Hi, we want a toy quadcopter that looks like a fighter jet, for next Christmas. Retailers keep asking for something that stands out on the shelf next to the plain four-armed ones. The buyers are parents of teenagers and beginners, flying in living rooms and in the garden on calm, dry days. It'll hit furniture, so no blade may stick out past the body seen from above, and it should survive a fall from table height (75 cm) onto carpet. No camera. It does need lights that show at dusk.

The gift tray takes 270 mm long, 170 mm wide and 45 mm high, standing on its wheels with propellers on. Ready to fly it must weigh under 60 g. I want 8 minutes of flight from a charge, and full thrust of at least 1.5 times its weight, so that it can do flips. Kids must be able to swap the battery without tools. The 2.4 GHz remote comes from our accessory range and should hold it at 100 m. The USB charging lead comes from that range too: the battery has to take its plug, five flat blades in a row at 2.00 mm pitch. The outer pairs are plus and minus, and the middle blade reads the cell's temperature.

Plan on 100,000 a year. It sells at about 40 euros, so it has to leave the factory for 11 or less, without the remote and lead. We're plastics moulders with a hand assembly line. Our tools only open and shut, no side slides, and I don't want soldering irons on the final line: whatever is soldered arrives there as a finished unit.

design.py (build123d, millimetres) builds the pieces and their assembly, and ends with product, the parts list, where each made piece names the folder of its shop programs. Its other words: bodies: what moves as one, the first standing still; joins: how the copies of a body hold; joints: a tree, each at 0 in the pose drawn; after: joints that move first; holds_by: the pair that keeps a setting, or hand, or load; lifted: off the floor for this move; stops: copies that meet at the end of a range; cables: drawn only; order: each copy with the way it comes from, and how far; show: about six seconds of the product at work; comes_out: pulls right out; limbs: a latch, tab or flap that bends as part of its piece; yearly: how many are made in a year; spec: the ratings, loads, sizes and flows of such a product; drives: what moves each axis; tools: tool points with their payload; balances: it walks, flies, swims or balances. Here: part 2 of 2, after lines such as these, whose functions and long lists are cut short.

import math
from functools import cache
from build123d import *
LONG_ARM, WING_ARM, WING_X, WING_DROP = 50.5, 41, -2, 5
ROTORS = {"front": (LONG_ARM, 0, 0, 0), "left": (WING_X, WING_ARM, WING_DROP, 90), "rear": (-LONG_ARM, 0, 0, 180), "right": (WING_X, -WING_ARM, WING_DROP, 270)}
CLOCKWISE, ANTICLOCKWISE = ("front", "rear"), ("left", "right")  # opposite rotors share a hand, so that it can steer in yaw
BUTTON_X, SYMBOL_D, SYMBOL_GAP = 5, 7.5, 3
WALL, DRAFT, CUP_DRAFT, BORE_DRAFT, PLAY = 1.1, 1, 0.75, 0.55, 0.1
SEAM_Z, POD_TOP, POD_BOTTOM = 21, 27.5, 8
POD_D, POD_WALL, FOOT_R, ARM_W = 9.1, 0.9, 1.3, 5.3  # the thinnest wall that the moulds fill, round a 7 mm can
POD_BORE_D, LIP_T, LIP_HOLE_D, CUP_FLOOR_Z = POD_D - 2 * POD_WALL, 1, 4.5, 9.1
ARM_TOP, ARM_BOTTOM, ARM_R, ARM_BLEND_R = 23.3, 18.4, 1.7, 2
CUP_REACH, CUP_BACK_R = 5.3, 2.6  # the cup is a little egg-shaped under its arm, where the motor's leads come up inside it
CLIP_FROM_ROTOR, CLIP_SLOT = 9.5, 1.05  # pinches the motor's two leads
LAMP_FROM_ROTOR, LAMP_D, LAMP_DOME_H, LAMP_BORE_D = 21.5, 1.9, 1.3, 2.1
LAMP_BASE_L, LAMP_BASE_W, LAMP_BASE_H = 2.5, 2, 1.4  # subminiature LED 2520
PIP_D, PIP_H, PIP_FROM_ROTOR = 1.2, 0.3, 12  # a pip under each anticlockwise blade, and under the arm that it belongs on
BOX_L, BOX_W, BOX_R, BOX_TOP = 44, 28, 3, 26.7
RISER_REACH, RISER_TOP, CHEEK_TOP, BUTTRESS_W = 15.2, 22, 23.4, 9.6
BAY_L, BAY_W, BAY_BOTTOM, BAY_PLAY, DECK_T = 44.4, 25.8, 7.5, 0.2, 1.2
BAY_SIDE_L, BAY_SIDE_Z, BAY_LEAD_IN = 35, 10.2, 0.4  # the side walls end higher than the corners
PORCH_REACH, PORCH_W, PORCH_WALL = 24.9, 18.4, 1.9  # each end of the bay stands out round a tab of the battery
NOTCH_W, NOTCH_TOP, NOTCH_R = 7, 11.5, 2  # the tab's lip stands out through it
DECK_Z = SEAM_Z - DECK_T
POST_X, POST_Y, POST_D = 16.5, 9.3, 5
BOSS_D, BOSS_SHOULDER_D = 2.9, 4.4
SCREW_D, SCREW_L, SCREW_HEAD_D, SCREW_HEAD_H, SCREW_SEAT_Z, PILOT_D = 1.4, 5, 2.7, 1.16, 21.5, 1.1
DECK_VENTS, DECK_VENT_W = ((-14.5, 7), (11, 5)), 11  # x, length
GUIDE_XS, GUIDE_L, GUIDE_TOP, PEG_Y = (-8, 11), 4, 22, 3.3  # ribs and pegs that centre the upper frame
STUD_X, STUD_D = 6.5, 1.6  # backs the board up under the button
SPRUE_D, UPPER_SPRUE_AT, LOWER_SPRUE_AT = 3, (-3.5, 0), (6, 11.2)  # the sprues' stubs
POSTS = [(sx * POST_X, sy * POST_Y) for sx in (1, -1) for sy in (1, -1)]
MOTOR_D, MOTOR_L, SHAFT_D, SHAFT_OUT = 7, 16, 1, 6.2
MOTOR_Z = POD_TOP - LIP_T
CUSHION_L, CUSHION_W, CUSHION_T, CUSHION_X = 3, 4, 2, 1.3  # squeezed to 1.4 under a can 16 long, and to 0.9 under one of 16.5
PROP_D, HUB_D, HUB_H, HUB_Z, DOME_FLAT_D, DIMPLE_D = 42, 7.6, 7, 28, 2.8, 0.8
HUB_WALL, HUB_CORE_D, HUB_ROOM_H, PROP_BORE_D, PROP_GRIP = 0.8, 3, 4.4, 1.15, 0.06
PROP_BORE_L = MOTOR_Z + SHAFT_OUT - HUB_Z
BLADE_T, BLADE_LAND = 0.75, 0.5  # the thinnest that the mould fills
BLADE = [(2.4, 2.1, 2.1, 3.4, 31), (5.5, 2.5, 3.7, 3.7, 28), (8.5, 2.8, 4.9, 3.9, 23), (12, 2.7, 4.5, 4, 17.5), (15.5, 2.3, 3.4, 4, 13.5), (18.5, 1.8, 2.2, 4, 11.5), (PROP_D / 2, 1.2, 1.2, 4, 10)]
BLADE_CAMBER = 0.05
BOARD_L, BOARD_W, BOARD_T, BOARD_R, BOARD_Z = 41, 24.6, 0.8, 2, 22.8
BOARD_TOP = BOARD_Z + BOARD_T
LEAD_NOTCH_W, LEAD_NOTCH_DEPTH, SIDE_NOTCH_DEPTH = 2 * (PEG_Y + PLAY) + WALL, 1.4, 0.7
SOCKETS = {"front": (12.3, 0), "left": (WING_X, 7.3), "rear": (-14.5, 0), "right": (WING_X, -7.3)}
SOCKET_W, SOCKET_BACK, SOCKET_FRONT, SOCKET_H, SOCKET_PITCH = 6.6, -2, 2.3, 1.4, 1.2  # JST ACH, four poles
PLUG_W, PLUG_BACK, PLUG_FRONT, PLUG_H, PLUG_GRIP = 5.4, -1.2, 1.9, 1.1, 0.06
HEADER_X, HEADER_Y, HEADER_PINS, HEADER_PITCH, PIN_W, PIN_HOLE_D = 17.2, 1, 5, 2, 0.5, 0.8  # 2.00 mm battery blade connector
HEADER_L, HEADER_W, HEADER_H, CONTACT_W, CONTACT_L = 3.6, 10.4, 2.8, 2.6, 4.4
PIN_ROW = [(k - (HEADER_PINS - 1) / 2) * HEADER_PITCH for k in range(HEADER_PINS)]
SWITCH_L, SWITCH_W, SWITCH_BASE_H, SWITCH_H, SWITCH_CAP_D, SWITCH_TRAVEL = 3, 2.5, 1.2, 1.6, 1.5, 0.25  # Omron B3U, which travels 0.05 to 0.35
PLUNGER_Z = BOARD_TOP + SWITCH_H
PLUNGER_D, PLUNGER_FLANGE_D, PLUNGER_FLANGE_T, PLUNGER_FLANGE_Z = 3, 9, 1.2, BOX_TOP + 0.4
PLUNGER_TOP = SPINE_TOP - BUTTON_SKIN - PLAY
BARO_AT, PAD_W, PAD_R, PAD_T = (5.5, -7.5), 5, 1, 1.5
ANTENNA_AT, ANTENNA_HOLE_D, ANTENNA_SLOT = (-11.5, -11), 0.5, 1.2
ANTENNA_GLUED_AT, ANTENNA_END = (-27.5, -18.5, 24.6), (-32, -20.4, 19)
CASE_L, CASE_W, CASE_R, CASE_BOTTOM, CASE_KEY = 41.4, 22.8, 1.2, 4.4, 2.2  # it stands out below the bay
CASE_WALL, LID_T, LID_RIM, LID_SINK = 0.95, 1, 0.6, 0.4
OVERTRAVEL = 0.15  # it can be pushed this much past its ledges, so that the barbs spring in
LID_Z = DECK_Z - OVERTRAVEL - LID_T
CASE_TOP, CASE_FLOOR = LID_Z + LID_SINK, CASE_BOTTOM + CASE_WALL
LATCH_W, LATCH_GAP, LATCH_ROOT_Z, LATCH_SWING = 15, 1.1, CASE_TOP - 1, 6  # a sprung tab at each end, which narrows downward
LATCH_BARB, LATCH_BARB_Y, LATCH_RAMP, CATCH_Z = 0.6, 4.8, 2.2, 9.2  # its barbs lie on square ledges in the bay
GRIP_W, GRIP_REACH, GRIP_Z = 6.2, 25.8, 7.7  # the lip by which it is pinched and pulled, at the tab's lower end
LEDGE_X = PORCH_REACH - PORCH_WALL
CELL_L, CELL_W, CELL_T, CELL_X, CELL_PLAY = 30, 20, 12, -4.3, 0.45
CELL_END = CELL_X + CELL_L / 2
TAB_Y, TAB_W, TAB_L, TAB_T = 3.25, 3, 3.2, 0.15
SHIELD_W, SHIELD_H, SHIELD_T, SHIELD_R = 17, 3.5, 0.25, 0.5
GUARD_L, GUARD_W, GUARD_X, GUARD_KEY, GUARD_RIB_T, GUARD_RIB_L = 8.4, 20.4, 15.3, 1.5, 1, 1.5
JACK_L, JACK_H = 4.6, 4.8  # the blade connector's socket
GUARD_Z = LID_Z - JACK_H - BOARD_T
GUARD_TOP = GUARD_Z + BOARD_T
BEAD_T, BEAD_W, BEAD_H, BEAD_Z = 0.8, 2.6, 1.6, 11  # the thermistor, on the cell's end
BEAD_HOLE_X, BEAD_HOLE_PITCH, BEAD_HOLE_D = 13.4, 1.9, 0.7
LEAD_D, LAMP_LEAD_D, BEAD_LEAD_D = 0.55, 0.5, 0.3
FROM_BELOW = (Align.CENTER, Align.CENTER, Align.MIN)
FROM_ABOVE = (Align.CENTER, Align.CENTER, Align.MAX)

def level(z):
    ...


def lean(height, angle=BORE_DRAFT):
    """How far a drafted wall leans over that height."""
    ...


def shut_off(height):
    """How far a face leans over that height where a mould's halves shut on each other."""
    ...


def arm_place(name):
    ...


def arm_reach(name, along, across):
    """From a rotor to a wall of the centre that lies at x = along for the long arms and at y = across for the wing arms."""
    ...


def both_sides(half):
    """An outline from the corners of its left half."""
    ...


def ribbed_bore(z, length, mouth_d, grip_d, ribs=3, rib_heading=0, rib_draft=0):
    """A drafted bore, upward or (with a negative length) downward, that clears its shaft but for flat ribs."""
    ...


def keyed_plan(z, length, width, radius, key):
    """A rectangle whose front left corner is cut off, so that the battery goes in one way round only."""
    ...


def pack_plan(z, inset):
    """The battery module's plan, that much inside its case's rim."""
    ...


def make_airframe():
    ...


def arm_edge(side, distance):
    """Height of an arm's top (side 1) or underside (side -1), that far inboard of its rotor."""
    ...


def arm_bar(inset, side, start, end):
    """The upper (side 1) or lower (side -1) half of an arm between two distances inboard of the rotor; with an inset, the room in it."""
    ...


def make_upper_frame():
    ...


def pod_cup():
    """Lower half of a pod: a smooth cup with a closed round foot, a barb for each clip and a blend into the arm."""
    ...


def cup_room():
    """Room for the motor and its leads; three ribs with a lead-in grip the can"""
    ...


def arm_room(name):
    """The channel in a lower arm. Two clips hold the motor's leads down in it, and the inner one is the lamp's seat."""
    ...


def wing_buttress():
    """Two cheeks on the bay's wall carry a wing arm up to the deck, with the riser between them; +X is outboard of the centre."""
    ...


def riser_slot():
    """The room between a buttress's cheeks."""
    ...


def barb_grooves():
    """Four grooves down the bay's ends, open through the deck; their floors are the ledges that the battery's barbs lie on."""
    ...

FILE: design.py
def make_lower_frame():
    with BuildPart() as frame:
        # deck, with the battery bay under it
        for length, width, radius in ((BAY_L, BAY_W, 2), (2 * PORCH_REACH, PORCH_W, 1)):
            with BuildSketch(level(SEAM_Z)):
                RectangleRounded(length, width, radius)
            extrude(amount=BAY_BOTTOM - SEAM_Z, taper=BORE_DRAFT)
        with BuildSketch(level(SEAM_Z)):
            RectangleRounded(BOX_L, BOX_W, BOX_R)
        extrude(amount=-DECK_T)
        with Locations((WING_X, 0)):
            with PolarLocations(0, 2, start_angle=90):
                add(wing_buttress())
        # arms and cups
        for name in ROTORS:
            add(arm_place(name) * pod_cup())
            add(arm_place(name) * arm_bar(0, -1, POD_D / 4, arm_reach(name, PORCH_REACH - WALL / 2, BAY_W / 2 - WALL / 2)))
            add(arm_place(name) * cup_room(), mode=Mode.SUBTRACT)
            add(arm_place(name) * arm_room(name), mode=Mode.SUBTRACT)
        for name in ANTICLOCKWISE:
            with Locations(arm_place(name) * Pos(-PIP_FROM_ROTOR, 0, arm_edge(-1, PIP_FROM_ROTOR) - PIP_H)):
                Cone(PIP_D / 2 - 0.15, PIP_D / 2, 2 * PIP_H, align=FROM_BELOW)
        with Locations((WING_X, 0)):
            with PolarLocations(0, 2, start_angle=90):
                add(riser_slot(), mode=Mode.SUBTRACT)
        # the bay's room, and its lead-in
        extrude(pack_plan(DECK_Z, -BAY_PLAY), amount=BAY_BOTTOM - DECK_Z, taper=-BORE_DRAFT, mode=Mode.SUBTRACT)
        with BuildSketch(level(DECK_Z)):
            Rectangle(2 * LEDGE_X - 2 * lean(DECK_Z - CATCH_Z), LATCH_W + 2 * BAY_PLAY)
        extrude(amount=BAY_BOTTOM - DECK_Z, taper=-BORE_DRAFT, mode=Mode.SUBTRACT)
        chamfer(frame.faces().filter_by(Plane.XY).filter_by_position(Axis.Z, BAY_BOTTOM - 0.01, BAY_BOTTOM + 0.01)[0].inner_wires()[0].edges(), BAY_LEAD_IN)
        with BuildSketch(Plane.XZ):
            with Locations((0, BAY_BOTTOM)):
                Trapezoid(BAY_SIDE_L, BAY_SIDE_Z - BAY_BOTTOM, 45, align=(Align.CENTER, Align.MIN))
        extrude(amount=BAY_W / 2, both=True, mode=Mode.SUBTRACT)
        # finger notches and ledges at the ends
        with BuildSketch(Plane.YZ) as notch:
            with Locations((0, BAY_BOTTOM)):
                Trapezoid(NOTCH_W, NOTCH_TOP - BAY_BOTTOM, 90 - DRAFT, align=(Align.CENTER, Align.MIN))
            fillet(notch.vertices().group_by(Axis.Y)[-1], NOTCH_R)
        extrude(amount=PORCH_REACH, both=True, mode=Mode.SUBTRACT)
        add(barb_grooves(), mode=Mode.SUBTRACT)
        # windows for the battery header, which takes its side loads there, and for cooling air
        with BuildSketch(level(DECK_Z)):
            with Locations((HEADER_X, HEADER_Y)):
                Rectangle(HEADER_L + 2 * PLAY, HEADER_W + 2 * PLAY)
            for x, length in DECK_VENTS:
                with Locations((x, 0)):
                    RectangleRounded(length, DECK_VENT_W, 1.5)
        extrude(amount=DECK_T, taper=-5, mode=Mode.SUBTRACT)
        # posts with sunk screw seats
        with Locations(*[(x, y, SEAM_Z) for x, y in POSTS]):
            Cone(POST_D / 2, POST_D / 2 - 0.05, BOARD_Z - SEAM_Z, align=FROM_BELOW)
        with Locations(*[(x, y, DECK_Z) for x, y in POSTS]):
            Cone(SCREW_HEAD_D / 2 + 0.15, SCREW_HEAD_D / 2 + 0.12, SCREW_SEAT_Z - DECK_Z, align=FROM_BELOW, mode=Mode.SUBTRACT)
            Cylinder(SCREW_D / 2 + 0.1, BOARD_Z - DECK_Z, align=FROM_BELOW, mode=Mode.SUBTRACT)
        # ribs centre the upper frame across, and pegs along; the pegs also locate the board by its notches
        with BuildSketch(level(SEAM_Z)):
            with Locations(*[(x, side * (BOX_W / 2 - 1.5 * WALL - PLAY)) for x in GUIDE_XS for side in (1, -1)]):
                Rectangle(GUIDE_L, WALL)
        extrude(amount=GUIDE_TOP - SEAM_Z, taper=6)
        with BuildSketch(level(SEAM_Z)):
            with GridLocations(BOX_L - 3 * WALL - 2 * PLAY, 2 * PEG_Y, 2, 2):
                Rectangle(WALL, WALL)
        extrude(amount=CHEEK_TOP - SEAM_Z, taper=2)
        # cheeks stiffen the long arms' roots
        with BuildSketch(level(SEAM_Z)):
            near, far = BOX_L / 2 + PLAY, PORCH_REACH - PLAY
            with GridLocations(near + far, ARM_W + 2 * PLAY + WALL, 2, 2):
                Rectangle(far - near, WALL)
        extrude(amount=CHEEK_TOP - SEAM_Z, taper=DRAFT)
        # the sprue's stub stands in a notch of the board's edge
        for place, d, top in ((LOWER_SPRUE_AT, SPRUE_D, CHEEK_TOP), ((STUD_X, 0), STUD_D, BOARD_Z - PLAY)):
            with Locations((*place, SEAM_Z)):
                Cone(d / 2 + 0.1, d / 2, top - SEAM_Z, align=FROM_BELOW)
    return frame.part


def make_plunger():
    """Stands on the switch; its flange keeps it under the airframe's skin."""
    with BuildPart() as plunger:
        Cylinder(PLUNGER_D / 2, PLUNGER_TOP - PLUNGER_Z, align=FROM_BELOW)
        chamfer(plunger.edges().filter_by(GeomType.CIRCLE), 0.3)
        with Locations((0, 0, PLUNGER_FLANGE_Z - PLUNGER_Z)):
            Cylinder(PLUNGER_FLANGE_D / 2, PLUNGER_FLANGE_T, align=FROM_BELOW)
    return plunger.part


def make_motor_cushion():
    """Self-adhesive foam on the cup's floor: it takes up the can's length and cushions a blow on the hub."""
    with BuildPart() as cushion:
        with BuildSketch():
            RectangleRounded(CUSHION_L, CUSHION_W, PAD_R)
        extrude(amount=CUSHION_T)
    return cushion.part


# ---------------------------------------------------------------- rotors

def camber_line(row, hand):
    """Five points from leading to trailing edge of the blade on +Y; hand is 1 for clockwise and -1 for anticlockwise."""
    radius, ahead, behind, lead_z, angle = row
    chord = ahead + behind
    return [Vector(hand * (ahead - chord * t), radius, lead_z - chord * t * math.tan(math.radians(angle)) + 4 * BLADE_CAMBER * chord * t * (1 - t)) for t in (0, 0.25, 0.5, 0.75, 1)]


def blade(hand):
    sections = []
    for row in BLADE:
        full = BLADE_T / math.cos(math.radians(row[-1]))
        upper, lower = ([p + Vector(0, 0, way * t / 2) for p, t in zip(camber_line(row, hand), (BLADE_LAND, full, full, full, BLADE_LAND))] for way in (1, -1))
        steps = list(range(5))
        sections.append(Wire([Edge.make_spline(upper, parameters=steps), Edge.make_line(upper[-1], lower[-1]),
                              Edge.make_spline(lower[::-1], parameters=steps), Edge.make_line(lower[0], upper[0])]))
    return Solid.make_loft(sections)


def propeller(hand):
    r, flat = HUB_D / 2, DOME_FLAT_D / 2
    waist = HUB_H - math.sqrt(r ** 2 - flat ** 2)
    with BuildPart() as prop:
        # domed hub
        with BuildSketch(Plane.XZ):
            with BuildLine():
                Polyline((flat, HUB_H), (0, HUB_H), (0, 0), (r - 0.05, 0), (r, waist))
                RadiusArc((r, waist), (flat, HUB_H), -r)
            make_face()
        revolve(axis=Axis.Z)
        with PolarLocations(0, 2):
            add(blade(hand))
        if hand < 0:
            with PolarLocations(0, 2):
                with Locations(camber_line(BLADE[3], hand)[2]):
                    Cone(PIP_D / 2 - 0.15, PIP_D / 2, BLADE_T / 2 + PIP_H, align=FROM_ABOVE)
        # cored from below round a boss; the floor of its bore stops on the 1 mm shaft and keeps the hub off the pod
        with BuildSketch(Plane.XZ) as room:
            Polygon((HUB_CORE_D / 2, 0), (r - HUB_WALL, 0), (r - HUB_WALL - 0.15, HUB_ROOM_H), (HUB_CORE_D / 2 + 0.1, HUB_ROOM_H), align=None)
            fillet(room.vertices().group_by(Axis.Y)[-1], 0.5)
            Polygon((0, 0), (SHAFT_D / 2 + 0.3, 0), (SHAFT_D / 2 - 0.1, 0.4), (0, 0.4), align=None)
        revolve(axis=Axis.Z, mode=Mode.SUBTRACT)
        add(ribbed_bore(0, PROP_BORE_L, PROP_BORE_D, SHAFT_D - PROP_GRIP), mode=Mode.SUBTRACT)
        with Locations((0, 0, HUB_H)):
            Hole(DIMPLE_D / 2, DIMPLE_D)
    return prop.part


def make_propeller_a():
    """Clockwise."""
    return propeller(1)


def make_propeller_b():
    """Anticlockwise."""
    return propeller(-1)


def make_motor():
    """Can, magnet, two bushes and brush cap; the front face is at z = 0."""
    r, shaft = MOTOR_D / 2, SHAFT_D / 2 + 0.02
    with BuildPart() as motor:
        with BuildSketch(Plane.XZ):
            Polygon((shaft, 0.6), (1.2, 0.6), (1.2, 0), (r - 0.3, 0), (r, -0.3), (r, -MOTOR_L), (0, -MOTOR_L), (0, -14.6), (1.6, -14.6), (1.6, -13.4), (3.15, -13.4),
                    (3.15, -1), (2.4, -1), (2.4, -11.5), (1, -11.5), (1, -12), (shaft, -12), (shaft, -10.5), (0.8, -10.5), (0.8, -1), (shaft, -1), align=None)
        revolve(axis=Axis.Z)
    return motor.part


def make_motor_rotor():
    """Shaft, bell winding and commutator."""
    r = SHAFT_D / 2
    with BuildPart() as rotor:
        with BuildSketch(Plane.XZ):
            Polygon((0, SHAFT_OUT), (r - 0.1, SHAFT_OUT), (r, SHAFT_OUT - 0.2), (r, -12.05), (2.6, -12.05), (2.6, -1.6), (2.95, -1.6), (2.95, -12.9),
                    (0.9, -12.9), (0.9, -14.3), (r, -14.3), (r, -14.55), (0, -14.55), align=None)
        revolve(axis=Axis.Z)
    return rotor.part


# ---------------------------------------------------------------- electrics

def make_lamp():
    """The shoulder of its base is at z = 0."""
    with BuildPart() as lamp:
        Cylinder(LAMP_D / 2, LAMP_DOME_H, align=FROM_BELOW)
        fillet(lamp.edges().sort_by(Axis.Z)[-1], 0.7)
        Box(LAMP_BASE_L, LAMP_BASE_W, LAMP_BASE_H, align=FROM_ABOVE)
    return lamp.part


def make_flight_board():
    with BuildPart() as board:
        with BuildSketch():
            RectangleRounded(BOARD_L, BOARD_W, BOARD_R)
            # each arm's leads come up through a notch
            with Locations((BOARD_L / 2, 0), (-BOARD_L / 2, 0)):
                RectangleRounded(2 * LEAD_NOTCH_DEPTH, LEAD_NOTCH_W, 0.5, mode=Mode.SUBTRACT)
            with Locations((WING_X, BOARD_W / 2), (WING_X, -BOARD_W / 2)):
                RectangleRounded(ARM_W, 2 * SIDE_NOTCH_DEPTH, 0.5, mode=Mode.SUBTRACT)
            with Locations((LOWER_SPRUE_AT[0], BOARD_W / 2)):
                SlotCenterToCenter(BOARD_W - 2 * LOWER_SPRUE_AT[1], SPRUE_D + 0.8, rotation=90, mode=Mode.SUBTRACT)
            with Locations(*POSTS):
                Circle(BOSS_D / 2 + PLAY, mode=Mode.SUBTRACT)
            with Locations(*[(HEADER_X, HEADER_Y + y) for y in PIN_ROW]):
                Circle(PIN_HOLE_D / 2, mode=Mode.SUBTRACT)
            with Locations(ANTENNA_AT):
                Circle(ANTENNA_HOLE_D / 2, mode=Mode.SUBTRACT)
        extrude(amount=BOARD_T)
    return board.part


def plug_body(width):
    """Its leads leave toward +X; a key on its back stops it from going in the wrong way round."""
    with BuildPart() as plug:
        with BuildSketch(level(SOCKET_H - PLUG_H)):
            with Locations((PLUG_BACK, 0)):
                Rectangle(PLUG_FRONT - PLUG_BACK, width, align=(Align.MIN, Align.CENTER))
            with Locations((PLUG_BACK, SOCKET_PITCH)):
                Rectangle(0.8, 0.8)
        extrude(amount=PLUG_H)
    return plug.part


def make_arm_plug():
    return plug_body(PLUG_W)


def make_arm_socket():
    with BuildPart() as socket:
        with Locations((SOCKET_BACK, 0)):
            Box(SOCKET_FRONT - SOCKET_BACK, SOCKET_W, SOCKET_H, align=(Align.MIN, Align.CENTER, Align.MIN))
        add(plug_body(PLUG_W - PLUG_GRIP), mode=Mode.SUBTRACT)
        with Locations(*[(SOCKET_FRONT, (k - 1.5) * SOCKET_PITCH, SOCKET_H) for k in range(4)]):
            Box(1.2, 0.8, PLUG_H - 0.2, align=FROM_ABOVE, mode=Mode.SUBTRACT)
    return socket.part


def make_battery_header():
    """Hangs under the flight board, whose underside is at z = 0. Its blades lie along the battery, which may rock on them."""
    with BuildPart() as header:
        Box(HEADER_L, HEADER_W, HEADER_H, align=FROM_ABOVE)
        with Locations(*[(0, y, 0) for y in PIN_ROW]):
            Box(PIN_W, PIN_W, BOARD_T + 0.4, align=FROM_BELOW)
        with Locations(*[(0, y, -HEADER_H) for y in PIN_ROW]):
            Box(CONTACT_W, PIN_W, CONTACT_L, align=FROM_ABOVE)
        chamfer(header.edges().group_by(Axis.Z)[0].filter_by(Axis.Y), 0.6)
    return header.part


def make_battery_socket():
    """Stands on the protection board, whose top is at z = 0; its tails are clipped after soldering."""
    with BuildPart() as jack:
        Box(JACK_L, HEADER_W, JACK_H, align=FROM_BELOW)
        with Locations(*[(0, y, 0) for y in PIN_ROW]):
            Box(PIN_W, PIN_W, BOARD_T + 0.6, align=FROM_ABOVE)
        with Locations(*[(0, y, JACK_H) for y in PIN_ROW]):
            Box(JACK_L - 1, 2 * PIN_W, JACK_H / 3, align=FROM_ABOVE, mode=Mode.SUBTRACT)
            Box(JACK_L - 1, PIN_W - 0.04, JACK_H - 0.6, align=FROM_ABOVE, mode=Mode.SUBTRACT)  # the contact's jaws pinch the blade
    return jack.part


def make_thermistor():
    with BuildPart() as bead:
        Box(BEAD_T, BEAD_W, BEAD_H, align=(Align.MIN, Align.CENTER, Align.CENTER))
        fillet(bead.edges().filter_by(Axis.X), 0.5)
    return bead.part


def make_switch():
    with BuildPart() as switch:
        Box(SWITCH_L, SWITCH_W, SWITCH_BASE_H, align=FROM_BELOW)
        with Locations((0, 0, SWITCH_BASE_H / 2 - SWITCH_TRAVEL)):
            Cylinder(SWITCH_CAP_D / 2 + 0.04, SWITCH_H, align=FROM_BELOW, mode=Mode.SUBTRACT)
    return switch.part


def make_switch_cap():
    with BuildPart() as cap:
        with Locations((0, 0, SWITCH_H)):
            Cylinder(SWITCH_CAP_D / 2, SWITCH_H - SWITCH_BASE_H / 2, align=FROM_ABOVE)
    return cap.part


def make_barometer_pad():
    """Open-cell foam that keeps rotor wash and light off the pressure sensor."""
    with BuildPart() as pad:
        with BuildSketch():
            RectangleRounded(PAD_W, PAD_W, PAD_R)
        extrude(amount=PAD_T)
    return pad.part


def make_screw():
    with BuildPart() as screw:
        with BuildSketch(Plane.XZ):
            Polygon((0, -SCREW_L), (0.15, -SCREW_L), (SCREW_D / 2, 0.8 * SCREW_D - SCREW_L), (SCREW_D / 2, 0), (SCREW_HEAD_D / 2, 0),
                    (SCREW_HEAD_D / 2, 0.67), (0.95, SCREW_HEAD_H), (0, SCREW_HEAD_H), align=None)
        revolve(axis=Axis.Z)
    return screw.part


# ---------------------------------------------------------------- battery module

def latch_face(z):
    """The outside of a battery tab at that height; the tab leans outward by its draft."""
    return CASE_L / 2 + LATCH_GAP + CASE_WALL + lean(CASE_TOP - z)


def latch_half(z):
    """Half the width of a battery tab at that height."""
    return LATCH_W / 2 - shut_off(CASE_TOP - z)


@cache
def battery_latch():
    """The tab at the +X end. It hangs from the rim; a pinch on its lip draws its two barbs off their ledges."""
    wall, face, tip = CASE_L / 2 - CASE_WALL / 2, latch_face(CATCH_Z), LEDGE_X + LATCH_BARB
    with BuildPart() as tab:
        with BuildSketch(Plane.XZ) as section:
            Polygon((wall, CASE_TOP), (latch_face(CASE_TOP), CASE_TOP), (face, CATCH_Z), (face - 0.02, GRIP_Z), (latch_face(GRIP_Z) - CASE_WALL, GRIP_Z),
                    (latch_face(LATCH_ROOT_Z) - CASE_WALL, LATCH_ROOT_Z), (wall, LATCH_ROOT_Z), align=None)
            fillet(section.vertices().group_by(Axis.Y)[-1].sort_by(Axis.X)[-1], 1)
            fillet(section.vertices().group_by(Axis.Y)[-3].sort_by(Axis.X)[-1], 0.5)
        extrude(amount=LATCH_W / 2, both=True)
        for side in (1, -1):
            with BuildSketch(Plane.XZ.offset(side * LATCH_BARB_Y)):
                Polygon((face - 0.2, CATCH_Z), (tip, CATCH_Z), (tip, CATCH_Z + 0.5), (face - 0.2, CATCH_Z + LATCH_RAMP + 0.5), align=None)
            extrude(amount=side * LATCH_W / 2)
        with BuildSketch(Plane.XZ):
            Polygon((face - 0.2, GRIP_Z), (GRIP_REACH - 0.5, GRIP_Z), (GRIP_REACH, GRIP_Z + 0.5), (GRIP_REACH, CATCH_Z), (face - 0.2, CATCH_Z), align=None)
        extrude(amount=GRIP_W / 2, both=True)
        with BuildSketch(Plane.YZ):
            Polygon(*both_sides([(z, latch_half(z)) for z in (GRIP_Z, CASE_TOP)]), align=None, rotation=90)
        extrude(amount=CASE_L, mode=Mode.INTERSECT)
    return tab.part


def make_battery_case():
    side, end = (CASE_W - CASE_WALL) / 2, (CASE_L - CASE_WALL) / 2
    with BuildPart() as case:
        extrude(pack_plan(CASE_TOP, 0), amount=CASE_BOTTOM - CASE_TOP, taper=BORE_DRAFT)
        extrude(pack_plan(CASE_TOP, CASE_WALL), amount=CASE_FLOOR - CASE_TOP, taper=BORE_DRAFT, mode=Mode.SUBTRACT)
        fillet(case.faces().filter_by(Plane.XY).sort_by(Axis.Z)[1].edges(), 0.4)
        with PolarLocations(0, 2):
            add(battery_latch())
        # the step that the lid is welded into
        extrude(pack_plan(LID_Z, LID_RIM), amount=LID_SINK, mode=Mode.SUBTRACT)
        # three ribs carry the protection board; the two at the sides also keep the cell off it
        with BuildSketch(level(CASE_FLOOR)):
            with Locations(*[(CELL_END + CELL_PLAY + GUARD_RIB_T / 2, way * (side - GUARD_RIB_L / 2)) for way in (1, -1)]):
                Rectangle(GUARD_RIB_T, GUARD_RIB_L)
            with Locations((end - GUARD_RIB_L / 2, 0)):
                Rectangle(GUARD_RIB_L, GUARD_RIB_T)
        extrude(amount=GUARD_Z - CASE_FLOOR, taper=BORE_DRAFT)
    return case.part


def make_battery_lid():
    """It holds the socket down; the blades of the aircraft's header, or of the charging lead's plug, pass through its slot."""
    with BuildPart() as lid:
        extrude(pack_plan(LID_Z, LID_RIM + 0.05), amount=LID_T)
        with BuildSketch(level(LID_Z)):
            with Locations((HEADER_X, HEADER_Y)):
                Rectangle(CONTACT_W + 0.6, HEADER_W - 1)
        extrude(amount=LID_T, taper=-20, mode=Mode.SUBTRACT)
    return lid.part


def make_cell():
    """Its two foil tabs come straight out of the end seal, a little above mid-height, and are soldered flat under the protection board."""
    with BuildPart() as cell:
        Box(CELL_L, CELL_W, CELL_T, align=FROM_BELOW)
        fillet(cell.edges(), 1.2)
        with Locations(*[(CELL_L / 2, side * TAB_Y, GUARD_Z - CASE_FLOOR) for side in (1, -1)]):
            Box(TAB_L, TAB_W, TAB_T, align=(Align.MIN, Align.CENTER, Align.MAX))
    return cell.part


def make_cell_shield():
    """Self-adhesive insulating card between the cell's end and the board with its parts."""
    with BuildPart() as shield:
        with BuildSketch():
            RectangleRounded(SHIELD_H, SHIELD_W, SHIELD_R)
        extrude(amount=SHIELD_T)
    return shield.part


def make_protection_board():
    with BuildPart() as board:
        with BuildSketch():
            add(keyed_plan(0, GUARD_L, GUARD_W, 1, GUARD_KEY))
            with Locations(*[(HEADER_X - GUARD_X, HEADER_Y + y) for y in PIN_ROW]):
                Circle(PIN_HOLE_D / 2, mode=Mode.SUBTRACT)
            with Locations(*[(BEAD_HOLE_X + side * BEAD_HOLE_PITCH / 2 - GUARD_X, 0) for side in (1, -1)]):
                Circle(BEAD_HOLE_D / 2, mode=Mode.SUBTRACT)
        extrude(amount=BOARD_T)
    return board.part


# ---------------------------------------------------------------- leads

def socket_place(name):
    return Pos(*SOCKETS[name], BOARD_TOP) * Rot(0, 0, ROTORS[name][3])


def arm_lead(name, side, lamp):
    """One lead from a motor or lamp along its arm's channel and up over the board's edge to its plug."""
    x, y, drop, _ = ROTORS[name]
    plug = -(math.dist((x, y), SOCKETS[name]) - PLUG_FRONT)
    lane, pole, bend = side * (0.3 if lamp else 0.95), side * SOCKET_PITCH * (0.5 if lamp else 1.5), 1.9
    run_z, clip_z, plug_z = SEAM_Z + 0.35, SEAM_Z - 0.6, BOARD_TOP + drop + SOCKET_H - PLUG_H / 2
    inboard, up = (-1, 0, 0), (0, 0, 1)
    if lamp:
        way = [((-LAMP_FROM_ROTOR - LAMP_BASE_L / 2, lane, run_z), inboard)]
    else:
        duct, pair, tight = POD_WALL + 0.47 - CUP_REACH, side * LEAD_D / 2, 3 * LEAD_D
        low = CUP_FLOOR_Z + 0.35
        way = [((duct + tight + 1.55, pair, MOTOR_Z - MOTOR_L), (-0.3, 0, -0.95)), ((duct + tight, pair, low), inboard), ((duct, pair, low + tight), up),
               ((duct, pair, clip_z - tight + 0.25), up), ((duct - tight, pair, clip_z + 0.25), inboard), ((-CLIP_FROM_ROTOR, pair, clip_z), inboard),
               ((-LAMP_FROM_ROTOR - LAMP_BASE_L / 2, pair, clip_z), inboard)]
    if drop:
        riser, edge = BAY_W / 2 + LEAD_D - PLAY - WING_ARM, BOARD_W / 2 - WING_ARM
        way += [((riser + bend, lane, SEAM_Z + 0.1), inboard), ((riser, lane, SEAM_Z + 0.1 + bend), up), ((riser, lane, SEAM_Z + drop - 0.9), up),
                ((edge, lane, plug_z - bend + 0.4), up), ((edge - bend, (lane + pole) / 2, plug_z + 0.4), inboard)]
    else:
        wall = BOX_L / 2 - LONG_ARM
        way += [((wall + 1.5, lane, run_z), inboard), ((wall - 0.3, lane, run_z), inboard), ((wall - 2.05, (lane + pole) / 2, BOARD_Z), (-0.25, (pole - lane) / 3, 0.93)),
                ((wall - 3.9, pole, plug_z + 0.3), inboard)]
    way.append(((plug, pole, plug_z), inboard))
    place = arm_place(name)
    return [["airframe", [round(v, 2) for v in (place * Pos(p)).position], [round(v, 2) for v in Vector(d).rotate(Axis.Z, ROTORS[name][3])]] for p, d in way]


def bead_lead(side):
    """From the thermistor up into its hole in the protection board."""
    return [["battery", [CELL_END + BEAD_T, 0, BEAD_Z - side * BEAD_H / 4], [1, 0, 0]], ["battery", [BEAD_HOLE_X + side * BEAD_HOLE_PITCH / 2, 0, GUARD_Z], [0, 0, 1]]]

def antenna():
    """A quarter wave of wire. It leaves the board box at once, and is glued to the roof of a pocket in the foam, away from copper, cell and leads."""
    (x, y), z = ANTENNA_AT, SEAM_Z + 0.3
    return [["airframe", [x, y, BOARD_Z], [0, 0, -1]], ["airframe", [x, y - 1.5, z], [0, -1, 0]], ["airframe", [x, -BOX_W / 2, z], [-0.2, -1, 0]],
            ["airframe", [x - 2.5, -BOX_W / 2 - 2, z], [-1, -0.1, 0.1]], ["airframe", list(ANTENNA_GLUED_AT), [-1, -0.4, 0]], ["airframe", list(ANTENNA_END), [0, 0, -1]]]


if __name__ == "__main__":
    motor, motor_rotor, lamp, cushion, screw = make_motor(), make_motor_rotor(), make_lamp(), make_motor_cushion(), make_screw()
    propeller_a, propeller_b, arm_socket, arm_plug = make_propeller_a(), make_propeller_b(), make_arm_socket(), make_arm_plug()
    motor_at = {name: arm_place(name) * Pos(0, 0, MOTOR_Z) for name in ROTORS}
    hub_at = {name: Pos(x, y, HUB_Z - drop) for name, (x, y, drop, _) in ROTORS.items()}
    lamp_at = {name: arm_place(name) * Pos(-LAMP_FROM_ROTOR, 0, ARM_TOP - WALL) for name in ROTORS}
    assembly = Compound(children=[
        Location() * make_airframe(),  # Airframe-1
        Location() * make_upper_frame(),  # Upper frame-1
        Location() * make_lower_frame(),  # Lower frame-1
        *[motor_at[name] * motor for name in CLOCKWISE],  # Motor A
        *[motor_at[name] * motor for name in ANTICLOCKWISE],  # Motor B
        *[motor_at[name] * motor_rotor for name in CLOCKWISE],  # Motor A rotor
        *[motor_at[name] * motor_rotor for name in ANTICLOCKWISE],  # Motor B rotor
        *[arm_place(name) * Pos(CUSHION_X, 0, CUP_FLOOR_Z) * cushion for name in ROTORS],  # Motor cushion
        *[hub_at[name] * propeller_a for name in CLOCKWISE],  # Propeller A
        *[hub_at[name] * propeller_b for name in ANTICLOCKWISE],  # Propeller B
        *[lamp_at[name] * lamp for name in CLOCKWISE],  # Blue lamp
        *[lamp_at[name] * lamp for name in ANTICLOCKWISE],  # Red lamp
        Pos(0, 0, BOARD_Z) * make_flight_board(),  # Flight board-1
        *[socket_place(name) * arm_socket for name in ROTORS],  # Arm socket
        *[socket_place(name) * arm_plug for name in ROTORS],  # Arm plug
        Pos(HEADER_X, HEADER_Y, BOARD_Z) * make_battery_header(),  # Battery header-1
        Pos(BUTTON_X, 0, BOARD_TOP) * Rot(0, 0, 90) * make_switch(),  # Power switch-1
        Pos(BUTTON_X, 0, BOARD_TOP) * make_switch_cap(),  # Power switch cap-1
        Pos(BUTTON_X, 0, PLUNGER_Z) * make_plunger(),  # Plunger-1
        Pos(*BARO_AT, BOX_TOP - WALL - PAD_T) * make_barometer_pad(),  # Barometer pad-1
        *[Pos(x, y, SCREW_SEAT_Z) * Rot(180, 0, 0) * screw for x, y in POSTS],  # Screw
        Location() * make_battery_case(),  # Battery case-1
        Location() * make_battery_lid(),  # Battery lid-1
        Pos(CELL_X, 0, CASE_FLOOR) * make_cell(),  # Cell-1
        Pos(CELL_END, 0, GUARD_Z + PLAY + SHIELD_H / 2) * Rot(0, 90, 0) * make_cell_shield(),  # Cell shield-1
        Pos(CELL_END, 0, BEAD_Z) * make_thermistor(),  # Thermistor-1
        Pos(GUARD_X, 0, GUARD_Z) * make_protection_board(),  # Protection board-1
        Pos(HEADER_X, HEADER_Y, GUARD_TOP) * make_battery_socket(),  # Battery socket-1
    ])

# hand and copy number of each rotor's pieces
KIND = {name: (hand, k + 1) for hand, names in (("A", CLOCKWISE), ("B", ANTICLOCKWISE)) for k, name in enumerate(names)}
CAN, SHAFT, PROP = ({name: pattern.format(*kind) for name, kind in KIND.items()} for pattern in ("Motor {}-{}", "Motor {} rotor-{}", "Propeller {}-{}"))
LAMPS = ["Blue lamp-1", "Blue lamp-2", "Red lamp-1", "Red lamp-2"]
CUSHIONS, SOCKET_COPIES, PLUGS, SCREWS = ([f"{piece}-{k}" for k in (1, 2, 3, 4)] for piece in ("Motor cushion", "Arm socket", "Arm plug", "Screw"))
MOTOR_UNIT = "coreless DC motor 716, 3.7 V 7 W, 60000 rpm, {}"
SWITCH_UNIT = "tactile push switch B3U, 12 V 50 mA, with return spring"
LEAD_COLOURS = {"A": ("red", "blue"), "B": ("white", "black")}
DOWN, UP = [0, 0, -1], [0, 0, 1]

product = {
    "name": "Z100 jet-styled toy quadcopter",
    "yearly": 100000,
    "balances": True,
    "pieces": {
        "Airframe": {"folder": "airframe", "material": "foam", "finish": "#e0101c paint"},
        "Upper frame": {"folder": "upper_frame", "material": "ABS", "finish": "black plastic"},
        "Lower frame": {"folder": "lower_frame", "material": "ABS", "finish": "black plastic"},
        "Propeller A": {"folder": "propeller_a", "material": "PP", "finish": "black plastic"},
        "Propeller B": {"folder": "propeller_b", "material": "PP", "finish": "black plastic"},
        "Plunger": {"folder": "plunger", "material": "ABS", "finish": "black plastic"},
        "Barometer pad": {"folder": "barometer_pad", "material": "foam", "finish": "dark grey foam"},
        "Motor cushion": {"folder": "motor_cushion", "material": "foam", "finish": "dark grey foam"},
        "Flight board": {"folder": "flight_board", "material": "FR4", "finish": "green plastic"},
        "Battery case": {"folder": "battery_case", "material": "ABS V0", "finish": "black plastic"},
        "Battery lid": {"folder": "battery_lid", "material": "ABS V0", "finish": "black plastic"},
        "Cell shield": {"folder": "cell_shield", "material": "card", "finish": "#3f6b5a card"},
        "Protection board": {"folder": "protection_board", "material": "FR4", "finish": "green plastic"},
        "Motor A": {"bought": MOTOR_UNIT.format("clockwise"), "material": "steel", "finish": "nickel", "grams": 2.6},
        "Motor A rotor": {"bought": MOTOR_UNIT.format("clockwise"), "material": "steel", "finish": "copper", "grams": 0.4},
        "Motor B": {"bought": MOTOR_UNIT.format("anticlockwise"), "material": "steel", "finish": "nickel", "grams": 2.6},
        "Motor B rotor": {"bought": MOTOR_UNIT.format("anticlockwise"), "material": "steel", "finish": "copper", "grams": 0.4},
        "Blue lamp": {"bought": "subminiature LED 2520, 1.9 mm blue, 3 V 20 mA, with leads", "material": "epoxy", "finish": "#2f8cff plastic", "grams": 0.05},
        "Red lamp": {"bought": "subminiature LED 2520, 1.9 mm red, 2 V 20 mA, with leads", "material": "epoxy", "finish": "#ff3020 plastic", "grams": 0.05},
        "Arm socket": {"bought": "socket JST BM04B-ACHSS, 4 poles, 2 A", "material": "PA6", "finish": "white plastic", "grams": 0.05},
        "Arm plug": {"bought": "keyed plug JST ACHR-04V, 4 poles, 2 A", "material": "PA6", "finish": "black plastic", "grams": 0.04},
        "Battery header": {"bought": "battery blade connector, 5 ways, 2.00 mm, 5 A a blade", "material": "brass", "finish": "brass", "grams": 0.35},
        "Battery socket": {"bought": "battery blade socket connector, 5 ways, 2.00 mm, 5 A a way", "material": "PA6", "finish": "black plastic", "grams": 0.35},
        "Thermistor": {"bought": "NTC thermistor 10k, B 3435, with leads", "material": "epoxy", "finish": "black plastic", "grams": 0.02},
        "Power switch": {"bought": SWITCH_UNIT, "material": "PA6", "finish": "stainless steel", "grams": 0.02},
        "Power switch cap": {"bought": SWITCH_UNIT, "material": "PA6", "finish": "black plastic", "grams": 0.01},
        "Cell": {"bought": "lithium polymer pouch cell 122030, 3.7 V 650 mAh 25C", "material": "aluminium", "finish": "aluminium", "grams": 15},
        "Screw": {"bought": f"TAPPING {SCREW_D}x{SCREW_L}"},
    },
    "bodies": {"airframe": ["Airframe-1"],
               **{f"{name} rotor": [SHAFT[name], PROP[name]] for name in ROTORS},
               "button": ["Plunger-1", "Power switch cap-1"],  # the plunger only lies on the cap
               "battery": ["Battery case-1", "Battery lid-1", "Cell-1", "Cell shield-1", "Thermistor-1", "Protection board-1", "Battery socket-1"]},
    "joins": [
        ["Airframe-1", "Upper frame-1", "glue"],  # contact cement for EPP
        ["Lower frame-1", "Upper frame-1", "snap"],  # at the pods; the four screws hold the middle
        ["Barometer pad-1", "Upper frame-1", "glue"],
        *[[CAN[name], "Lower frame-1", "press"] for name in ROTORS],  # on three ribs; the pod's lip presses it down to its depth, into the cushion
        *[[pad, "Lower frame-1", "glue"] for pad in CUSHIONS],  # self-adhesive
        *[[PROP[name], SHAFT[name], "press"] for name in ROTORS],  # on three ribs; 8 N pull one off for a spare
        *[[lamp_copy, "Lower frame-1", "glue"] for lamp_copy in LAMPS],  # a dab in its seat
        *[[socket, "Flight board-1", "solder"] for socket in SOCKET_COPIES],
        *[[plug, socket, "press"] for plug, socket in zip(PLUGS, SOCKET_COPIES)],  # held by their contacts and lock, and pulled off by hand
        ["Battery header-1", "Flight board-1", "solder"],
        ["Power switch-1", "Flight board-1", "solder"],
        ["Battery socket-1", "Protection board-1", "solder"],
        ["Cell-1", "Protection board-1", "solder"],  # by its tabs
        ["Thermistor-1", "Cell-1", "glue"],
        ["Cell-1", "Battery case-1", "glue"],  # double-sided tape
        ["Cell shield-1", "Cell-1", "glue"],
        ["Battery lid-1", "Battery case-1", "weld"],  # ultrasonic; drawn with its energy director melted down
    ],
    "joints": [
        *[{"name": f"{name} rotor", "type": "hinge", "on": "airframe", "moves": f"{name} rotor", "at": [x, y, HUB_Z - drop], "axis": DOWN if name in CLOCKWISE else UP}
          for name, (x, y, drop, _) in ROTORS.items()],
        {"name": "power button", "type": "slide", "on": "airframe", "moves": "button", "at": [BUTTON_X, 0, PLUNGER_Z], "axis": DOWN, "range": [0, SWITCH_TRAVEL],
         "holds_by": ["Power switch cap-1", "Power switch-1"]},
        {"name": "battery", "type": "slide", "on": "airframe", "moves": "battery", "at": [0, 0, CASE_BOTTOM], "axis": DOWN, "range": [-OVERTRAVEL, 14], "comes_out": True, "lifted": True,
         "after": {"front latch": LATCH_SWING, "rear latch": LATCH_SWING}, "holds_by": ["front latch", "Lower frame-1"]},  # the rear latch holds it equally
    ],
    "limbs": [{"name": f"{name} latch", "of": "Battery case-1", "at": [way * (latch_face(LATCH_ROOT_Z) - CASE_WALL / 2), 0, LATCH_ROOT_Z], "axis": [0, way, 0], "range": [0, LATCH_SWING],
               "box": [[min(way * (CASE_L + LATCH_GAP) / 2, way * (GRIP_REACH + 1)), -LATCH_W, CASE_BOTTOM - 1],
                       [max(way * (CASE_L + LATCH_GAP) / 2, way * (GRIP_REACH + 1)), LATCH_W, LATCH_ROOT_Z - 0.1]]} for name, way in (("front", 1), ("rear", -1))],
    "stops": [{"joint": "battery", "at": -OVERTRAVEL, "between": ["Battery lid-1", "Lower frame-1"]},
              {"joint": "power button", "at": SWITCH_TRAVEL, "between": ["Power switch cap-1", "Power switch-1"]}],
    # Direct drive, 0.58 mN m an ampere: hovering takes 0.61 mN m at 29000 rpm for 0.14 N a rotor; full throttle gives 1 mN m at 37000 rpm for 0.23 N.
    "drives": [{"joint": f"{name} rotor", "by": [CAN[name], SHAFT[name]], "rated": 0.0007, "peak": 0.001, "speed": 37000 * 6, "brake": False} for name in ROTORS],
    "tools": [{"on": "Lower frame-1", "at": [0, 0, DECK_Z], "payload_kg": 0}],
    # Rails
    #   VBAT 3.7 V, 3.3 A hovering and 7.6 A at full throttle: cell, its two tabs, protection board (10 A fuse; the DW01A opens two MOSFETs at about 13 A,
    #        and shuts them again when the load is gone), battery socket, header J5 (two blades a pole), flight board. The controller trims full throttle to what 3.7 V gives.
    #   +3V0 3.0 V, 40 mA: from VBAT through the latch Q5 and the regulator U5, for controller, inertial sensor, barometer and radio.
    #   Charging, 4.2 V and 0.5 A at most, outside the aircraft: the USB charging lead has the charger in its plug, and its five blades go into the battery socket,
    #        so the current passes the same fuse and MOSFETs. Like the transmitter it is an accessory, and is left out.
    # Loads
    #   Motors, 1.9 A each at most: front Q1 and J1, left Q2 and J2, rear Q3 and J3, right Q4 and J4; the two outer leads of each arm's plug.
    #        Each has a shunt, by which the controller holds it under 2 A, and stops all four 0.1 s after one is blocked.
    #   Lamps, 10 mA each: a resistor each and Q7; the two inner leads of each arm's plug.
    #   Thermistor on the cell: the middle blade brings it to the controller, which lands at 60 C, or to the charging lead, which stops outside 0 to 45 C.
    #   Power switch SW1 works the latch. With the controller off, the pull-downs on Q1 to Q4 hold every motor off; so does the radio's stop command.
    #   There are no brakes and no encoders. The hand-held transmitter is a controller in a housing of its own, and is left out.
    "cables": [
        *[{"d": LEAD_D, "finish": f"{colour} plastic", "through": arm_lead(name, side, False)} for name in ROTORS for side, colour in zip((1, -1), LEAD_COLOURS[KIND[name][0]])],
        *[{"d": LAMP_LEAD_D, "finish": f"{colour} plastic", "through": arm_lead(name, side, True)} for name in ROTORS for side, colour in ((1, "yellow"), (-1, "black"))],
        *[{"d": BEAD_LEAD_D, "finish": "copper", "through": bead_lead(side)} for side in (1, -1)],
        {"d": LAMP_LEAD_D, "finish": "white plastic", "through": antenna()},
    ],
    "order": [
        {"group": "board", "steps": [
            {"put": ["Flight board-1"]},
            {"put": SOCKET_COPIES, "from": UP, "travel": 5},
            {"put": ["Power switch-1", "Power switch cap-1"], "from": UP, "travel": 5},
            {"put": ["Battery header-1"], "from": DOWN, "travel": 5}]},
        {"group": "guard", "steps": [
            {"put": ["Protection board-1"]},
            {"put": ["Battery socket-1"], "from": UP, "travel": 5}]},
        {"group": "core", "steps": [
            {"put": ["Cell-1"]},
            {"put": ["Cell shield-1", "Thermistor-1"], "from": [1, 0, 0], "travel": 10},
            {"put": ["@guard"], "from": UP, "travel": 15}]},
        {"group": "battery", "steps": [
            {"put": ["Battery case-1"]},
            {"put": ["@core"], "from": UP, "travel": 15},
            {"put": ["Battery lid-1"], "from": UP, "travel": 10}]},
        {"group": "cover", "steps": [
            {"put": ["Upper frame-1"]},
            {"put": ["Barometer pad-1"], "from": DOWN, "travel": 15}]},
        # all is wired in the open lower frame: each motor goes into its cup with its leads on the inboard side, and they are pressed into the arm's clips
        {"put": ["Lower frame-1"]},
        {"put": CUSHIONS, "from": UP, "travel": 20},
        *[{"put": [CAN[name], SHAFT[name]], "from": UP, "travel": 20} for name in ROTORS],
        {"put": LAMPS, "from": UP, "travel": 10},
        {"put": ["@board"], "from": UP, "travel": 20},
        {"put": PLUGS, "from": UP, "travel": 2},  # on their leads, which lay folded outward while the board went in
        {"put": ["@cover"], "from": UP, "travel": 25},
        {"put": SCREWS, "from": DOWN, "travel": 20},
        {"put": ["Plunger-1"], "from": UP, "travel": 10},
        {"put": ["Airframe-1"], "from": UP, "travel": 40},
        {"put": list(PROP.values()), "from": UP, "travel": 15},
        {"put": ["@battery"], "from": DOWN, "travel": 20},
    ],
    "show": [
        {"move": {"power button": SWITCH_TRAVEL}, "seconds": 0.3},
        {"move": {"power button": 0}, "seconds": 0.2},
        {"light": True, "seconds": 0.3},
        *[{"move": {f"{name} rotor": 360 * turn for name, turn in zip(ROTORS, turns)}, "seconds": seconds, "steady": True}
          for turns, seconds in (((1, 1, 1, 1), 0.8), ((5, 5, 5, 5), 1.4), ((7, 8, 9, 8), 1), ((10, 12, 12, 10), 1), ((14, 14, 16, 12), 1))],
    ],
    "spec": {"size": [240, 152, 42], "grams": 53, "volts": 3.7, "watts": 14, "run_hours": 0.137},
}
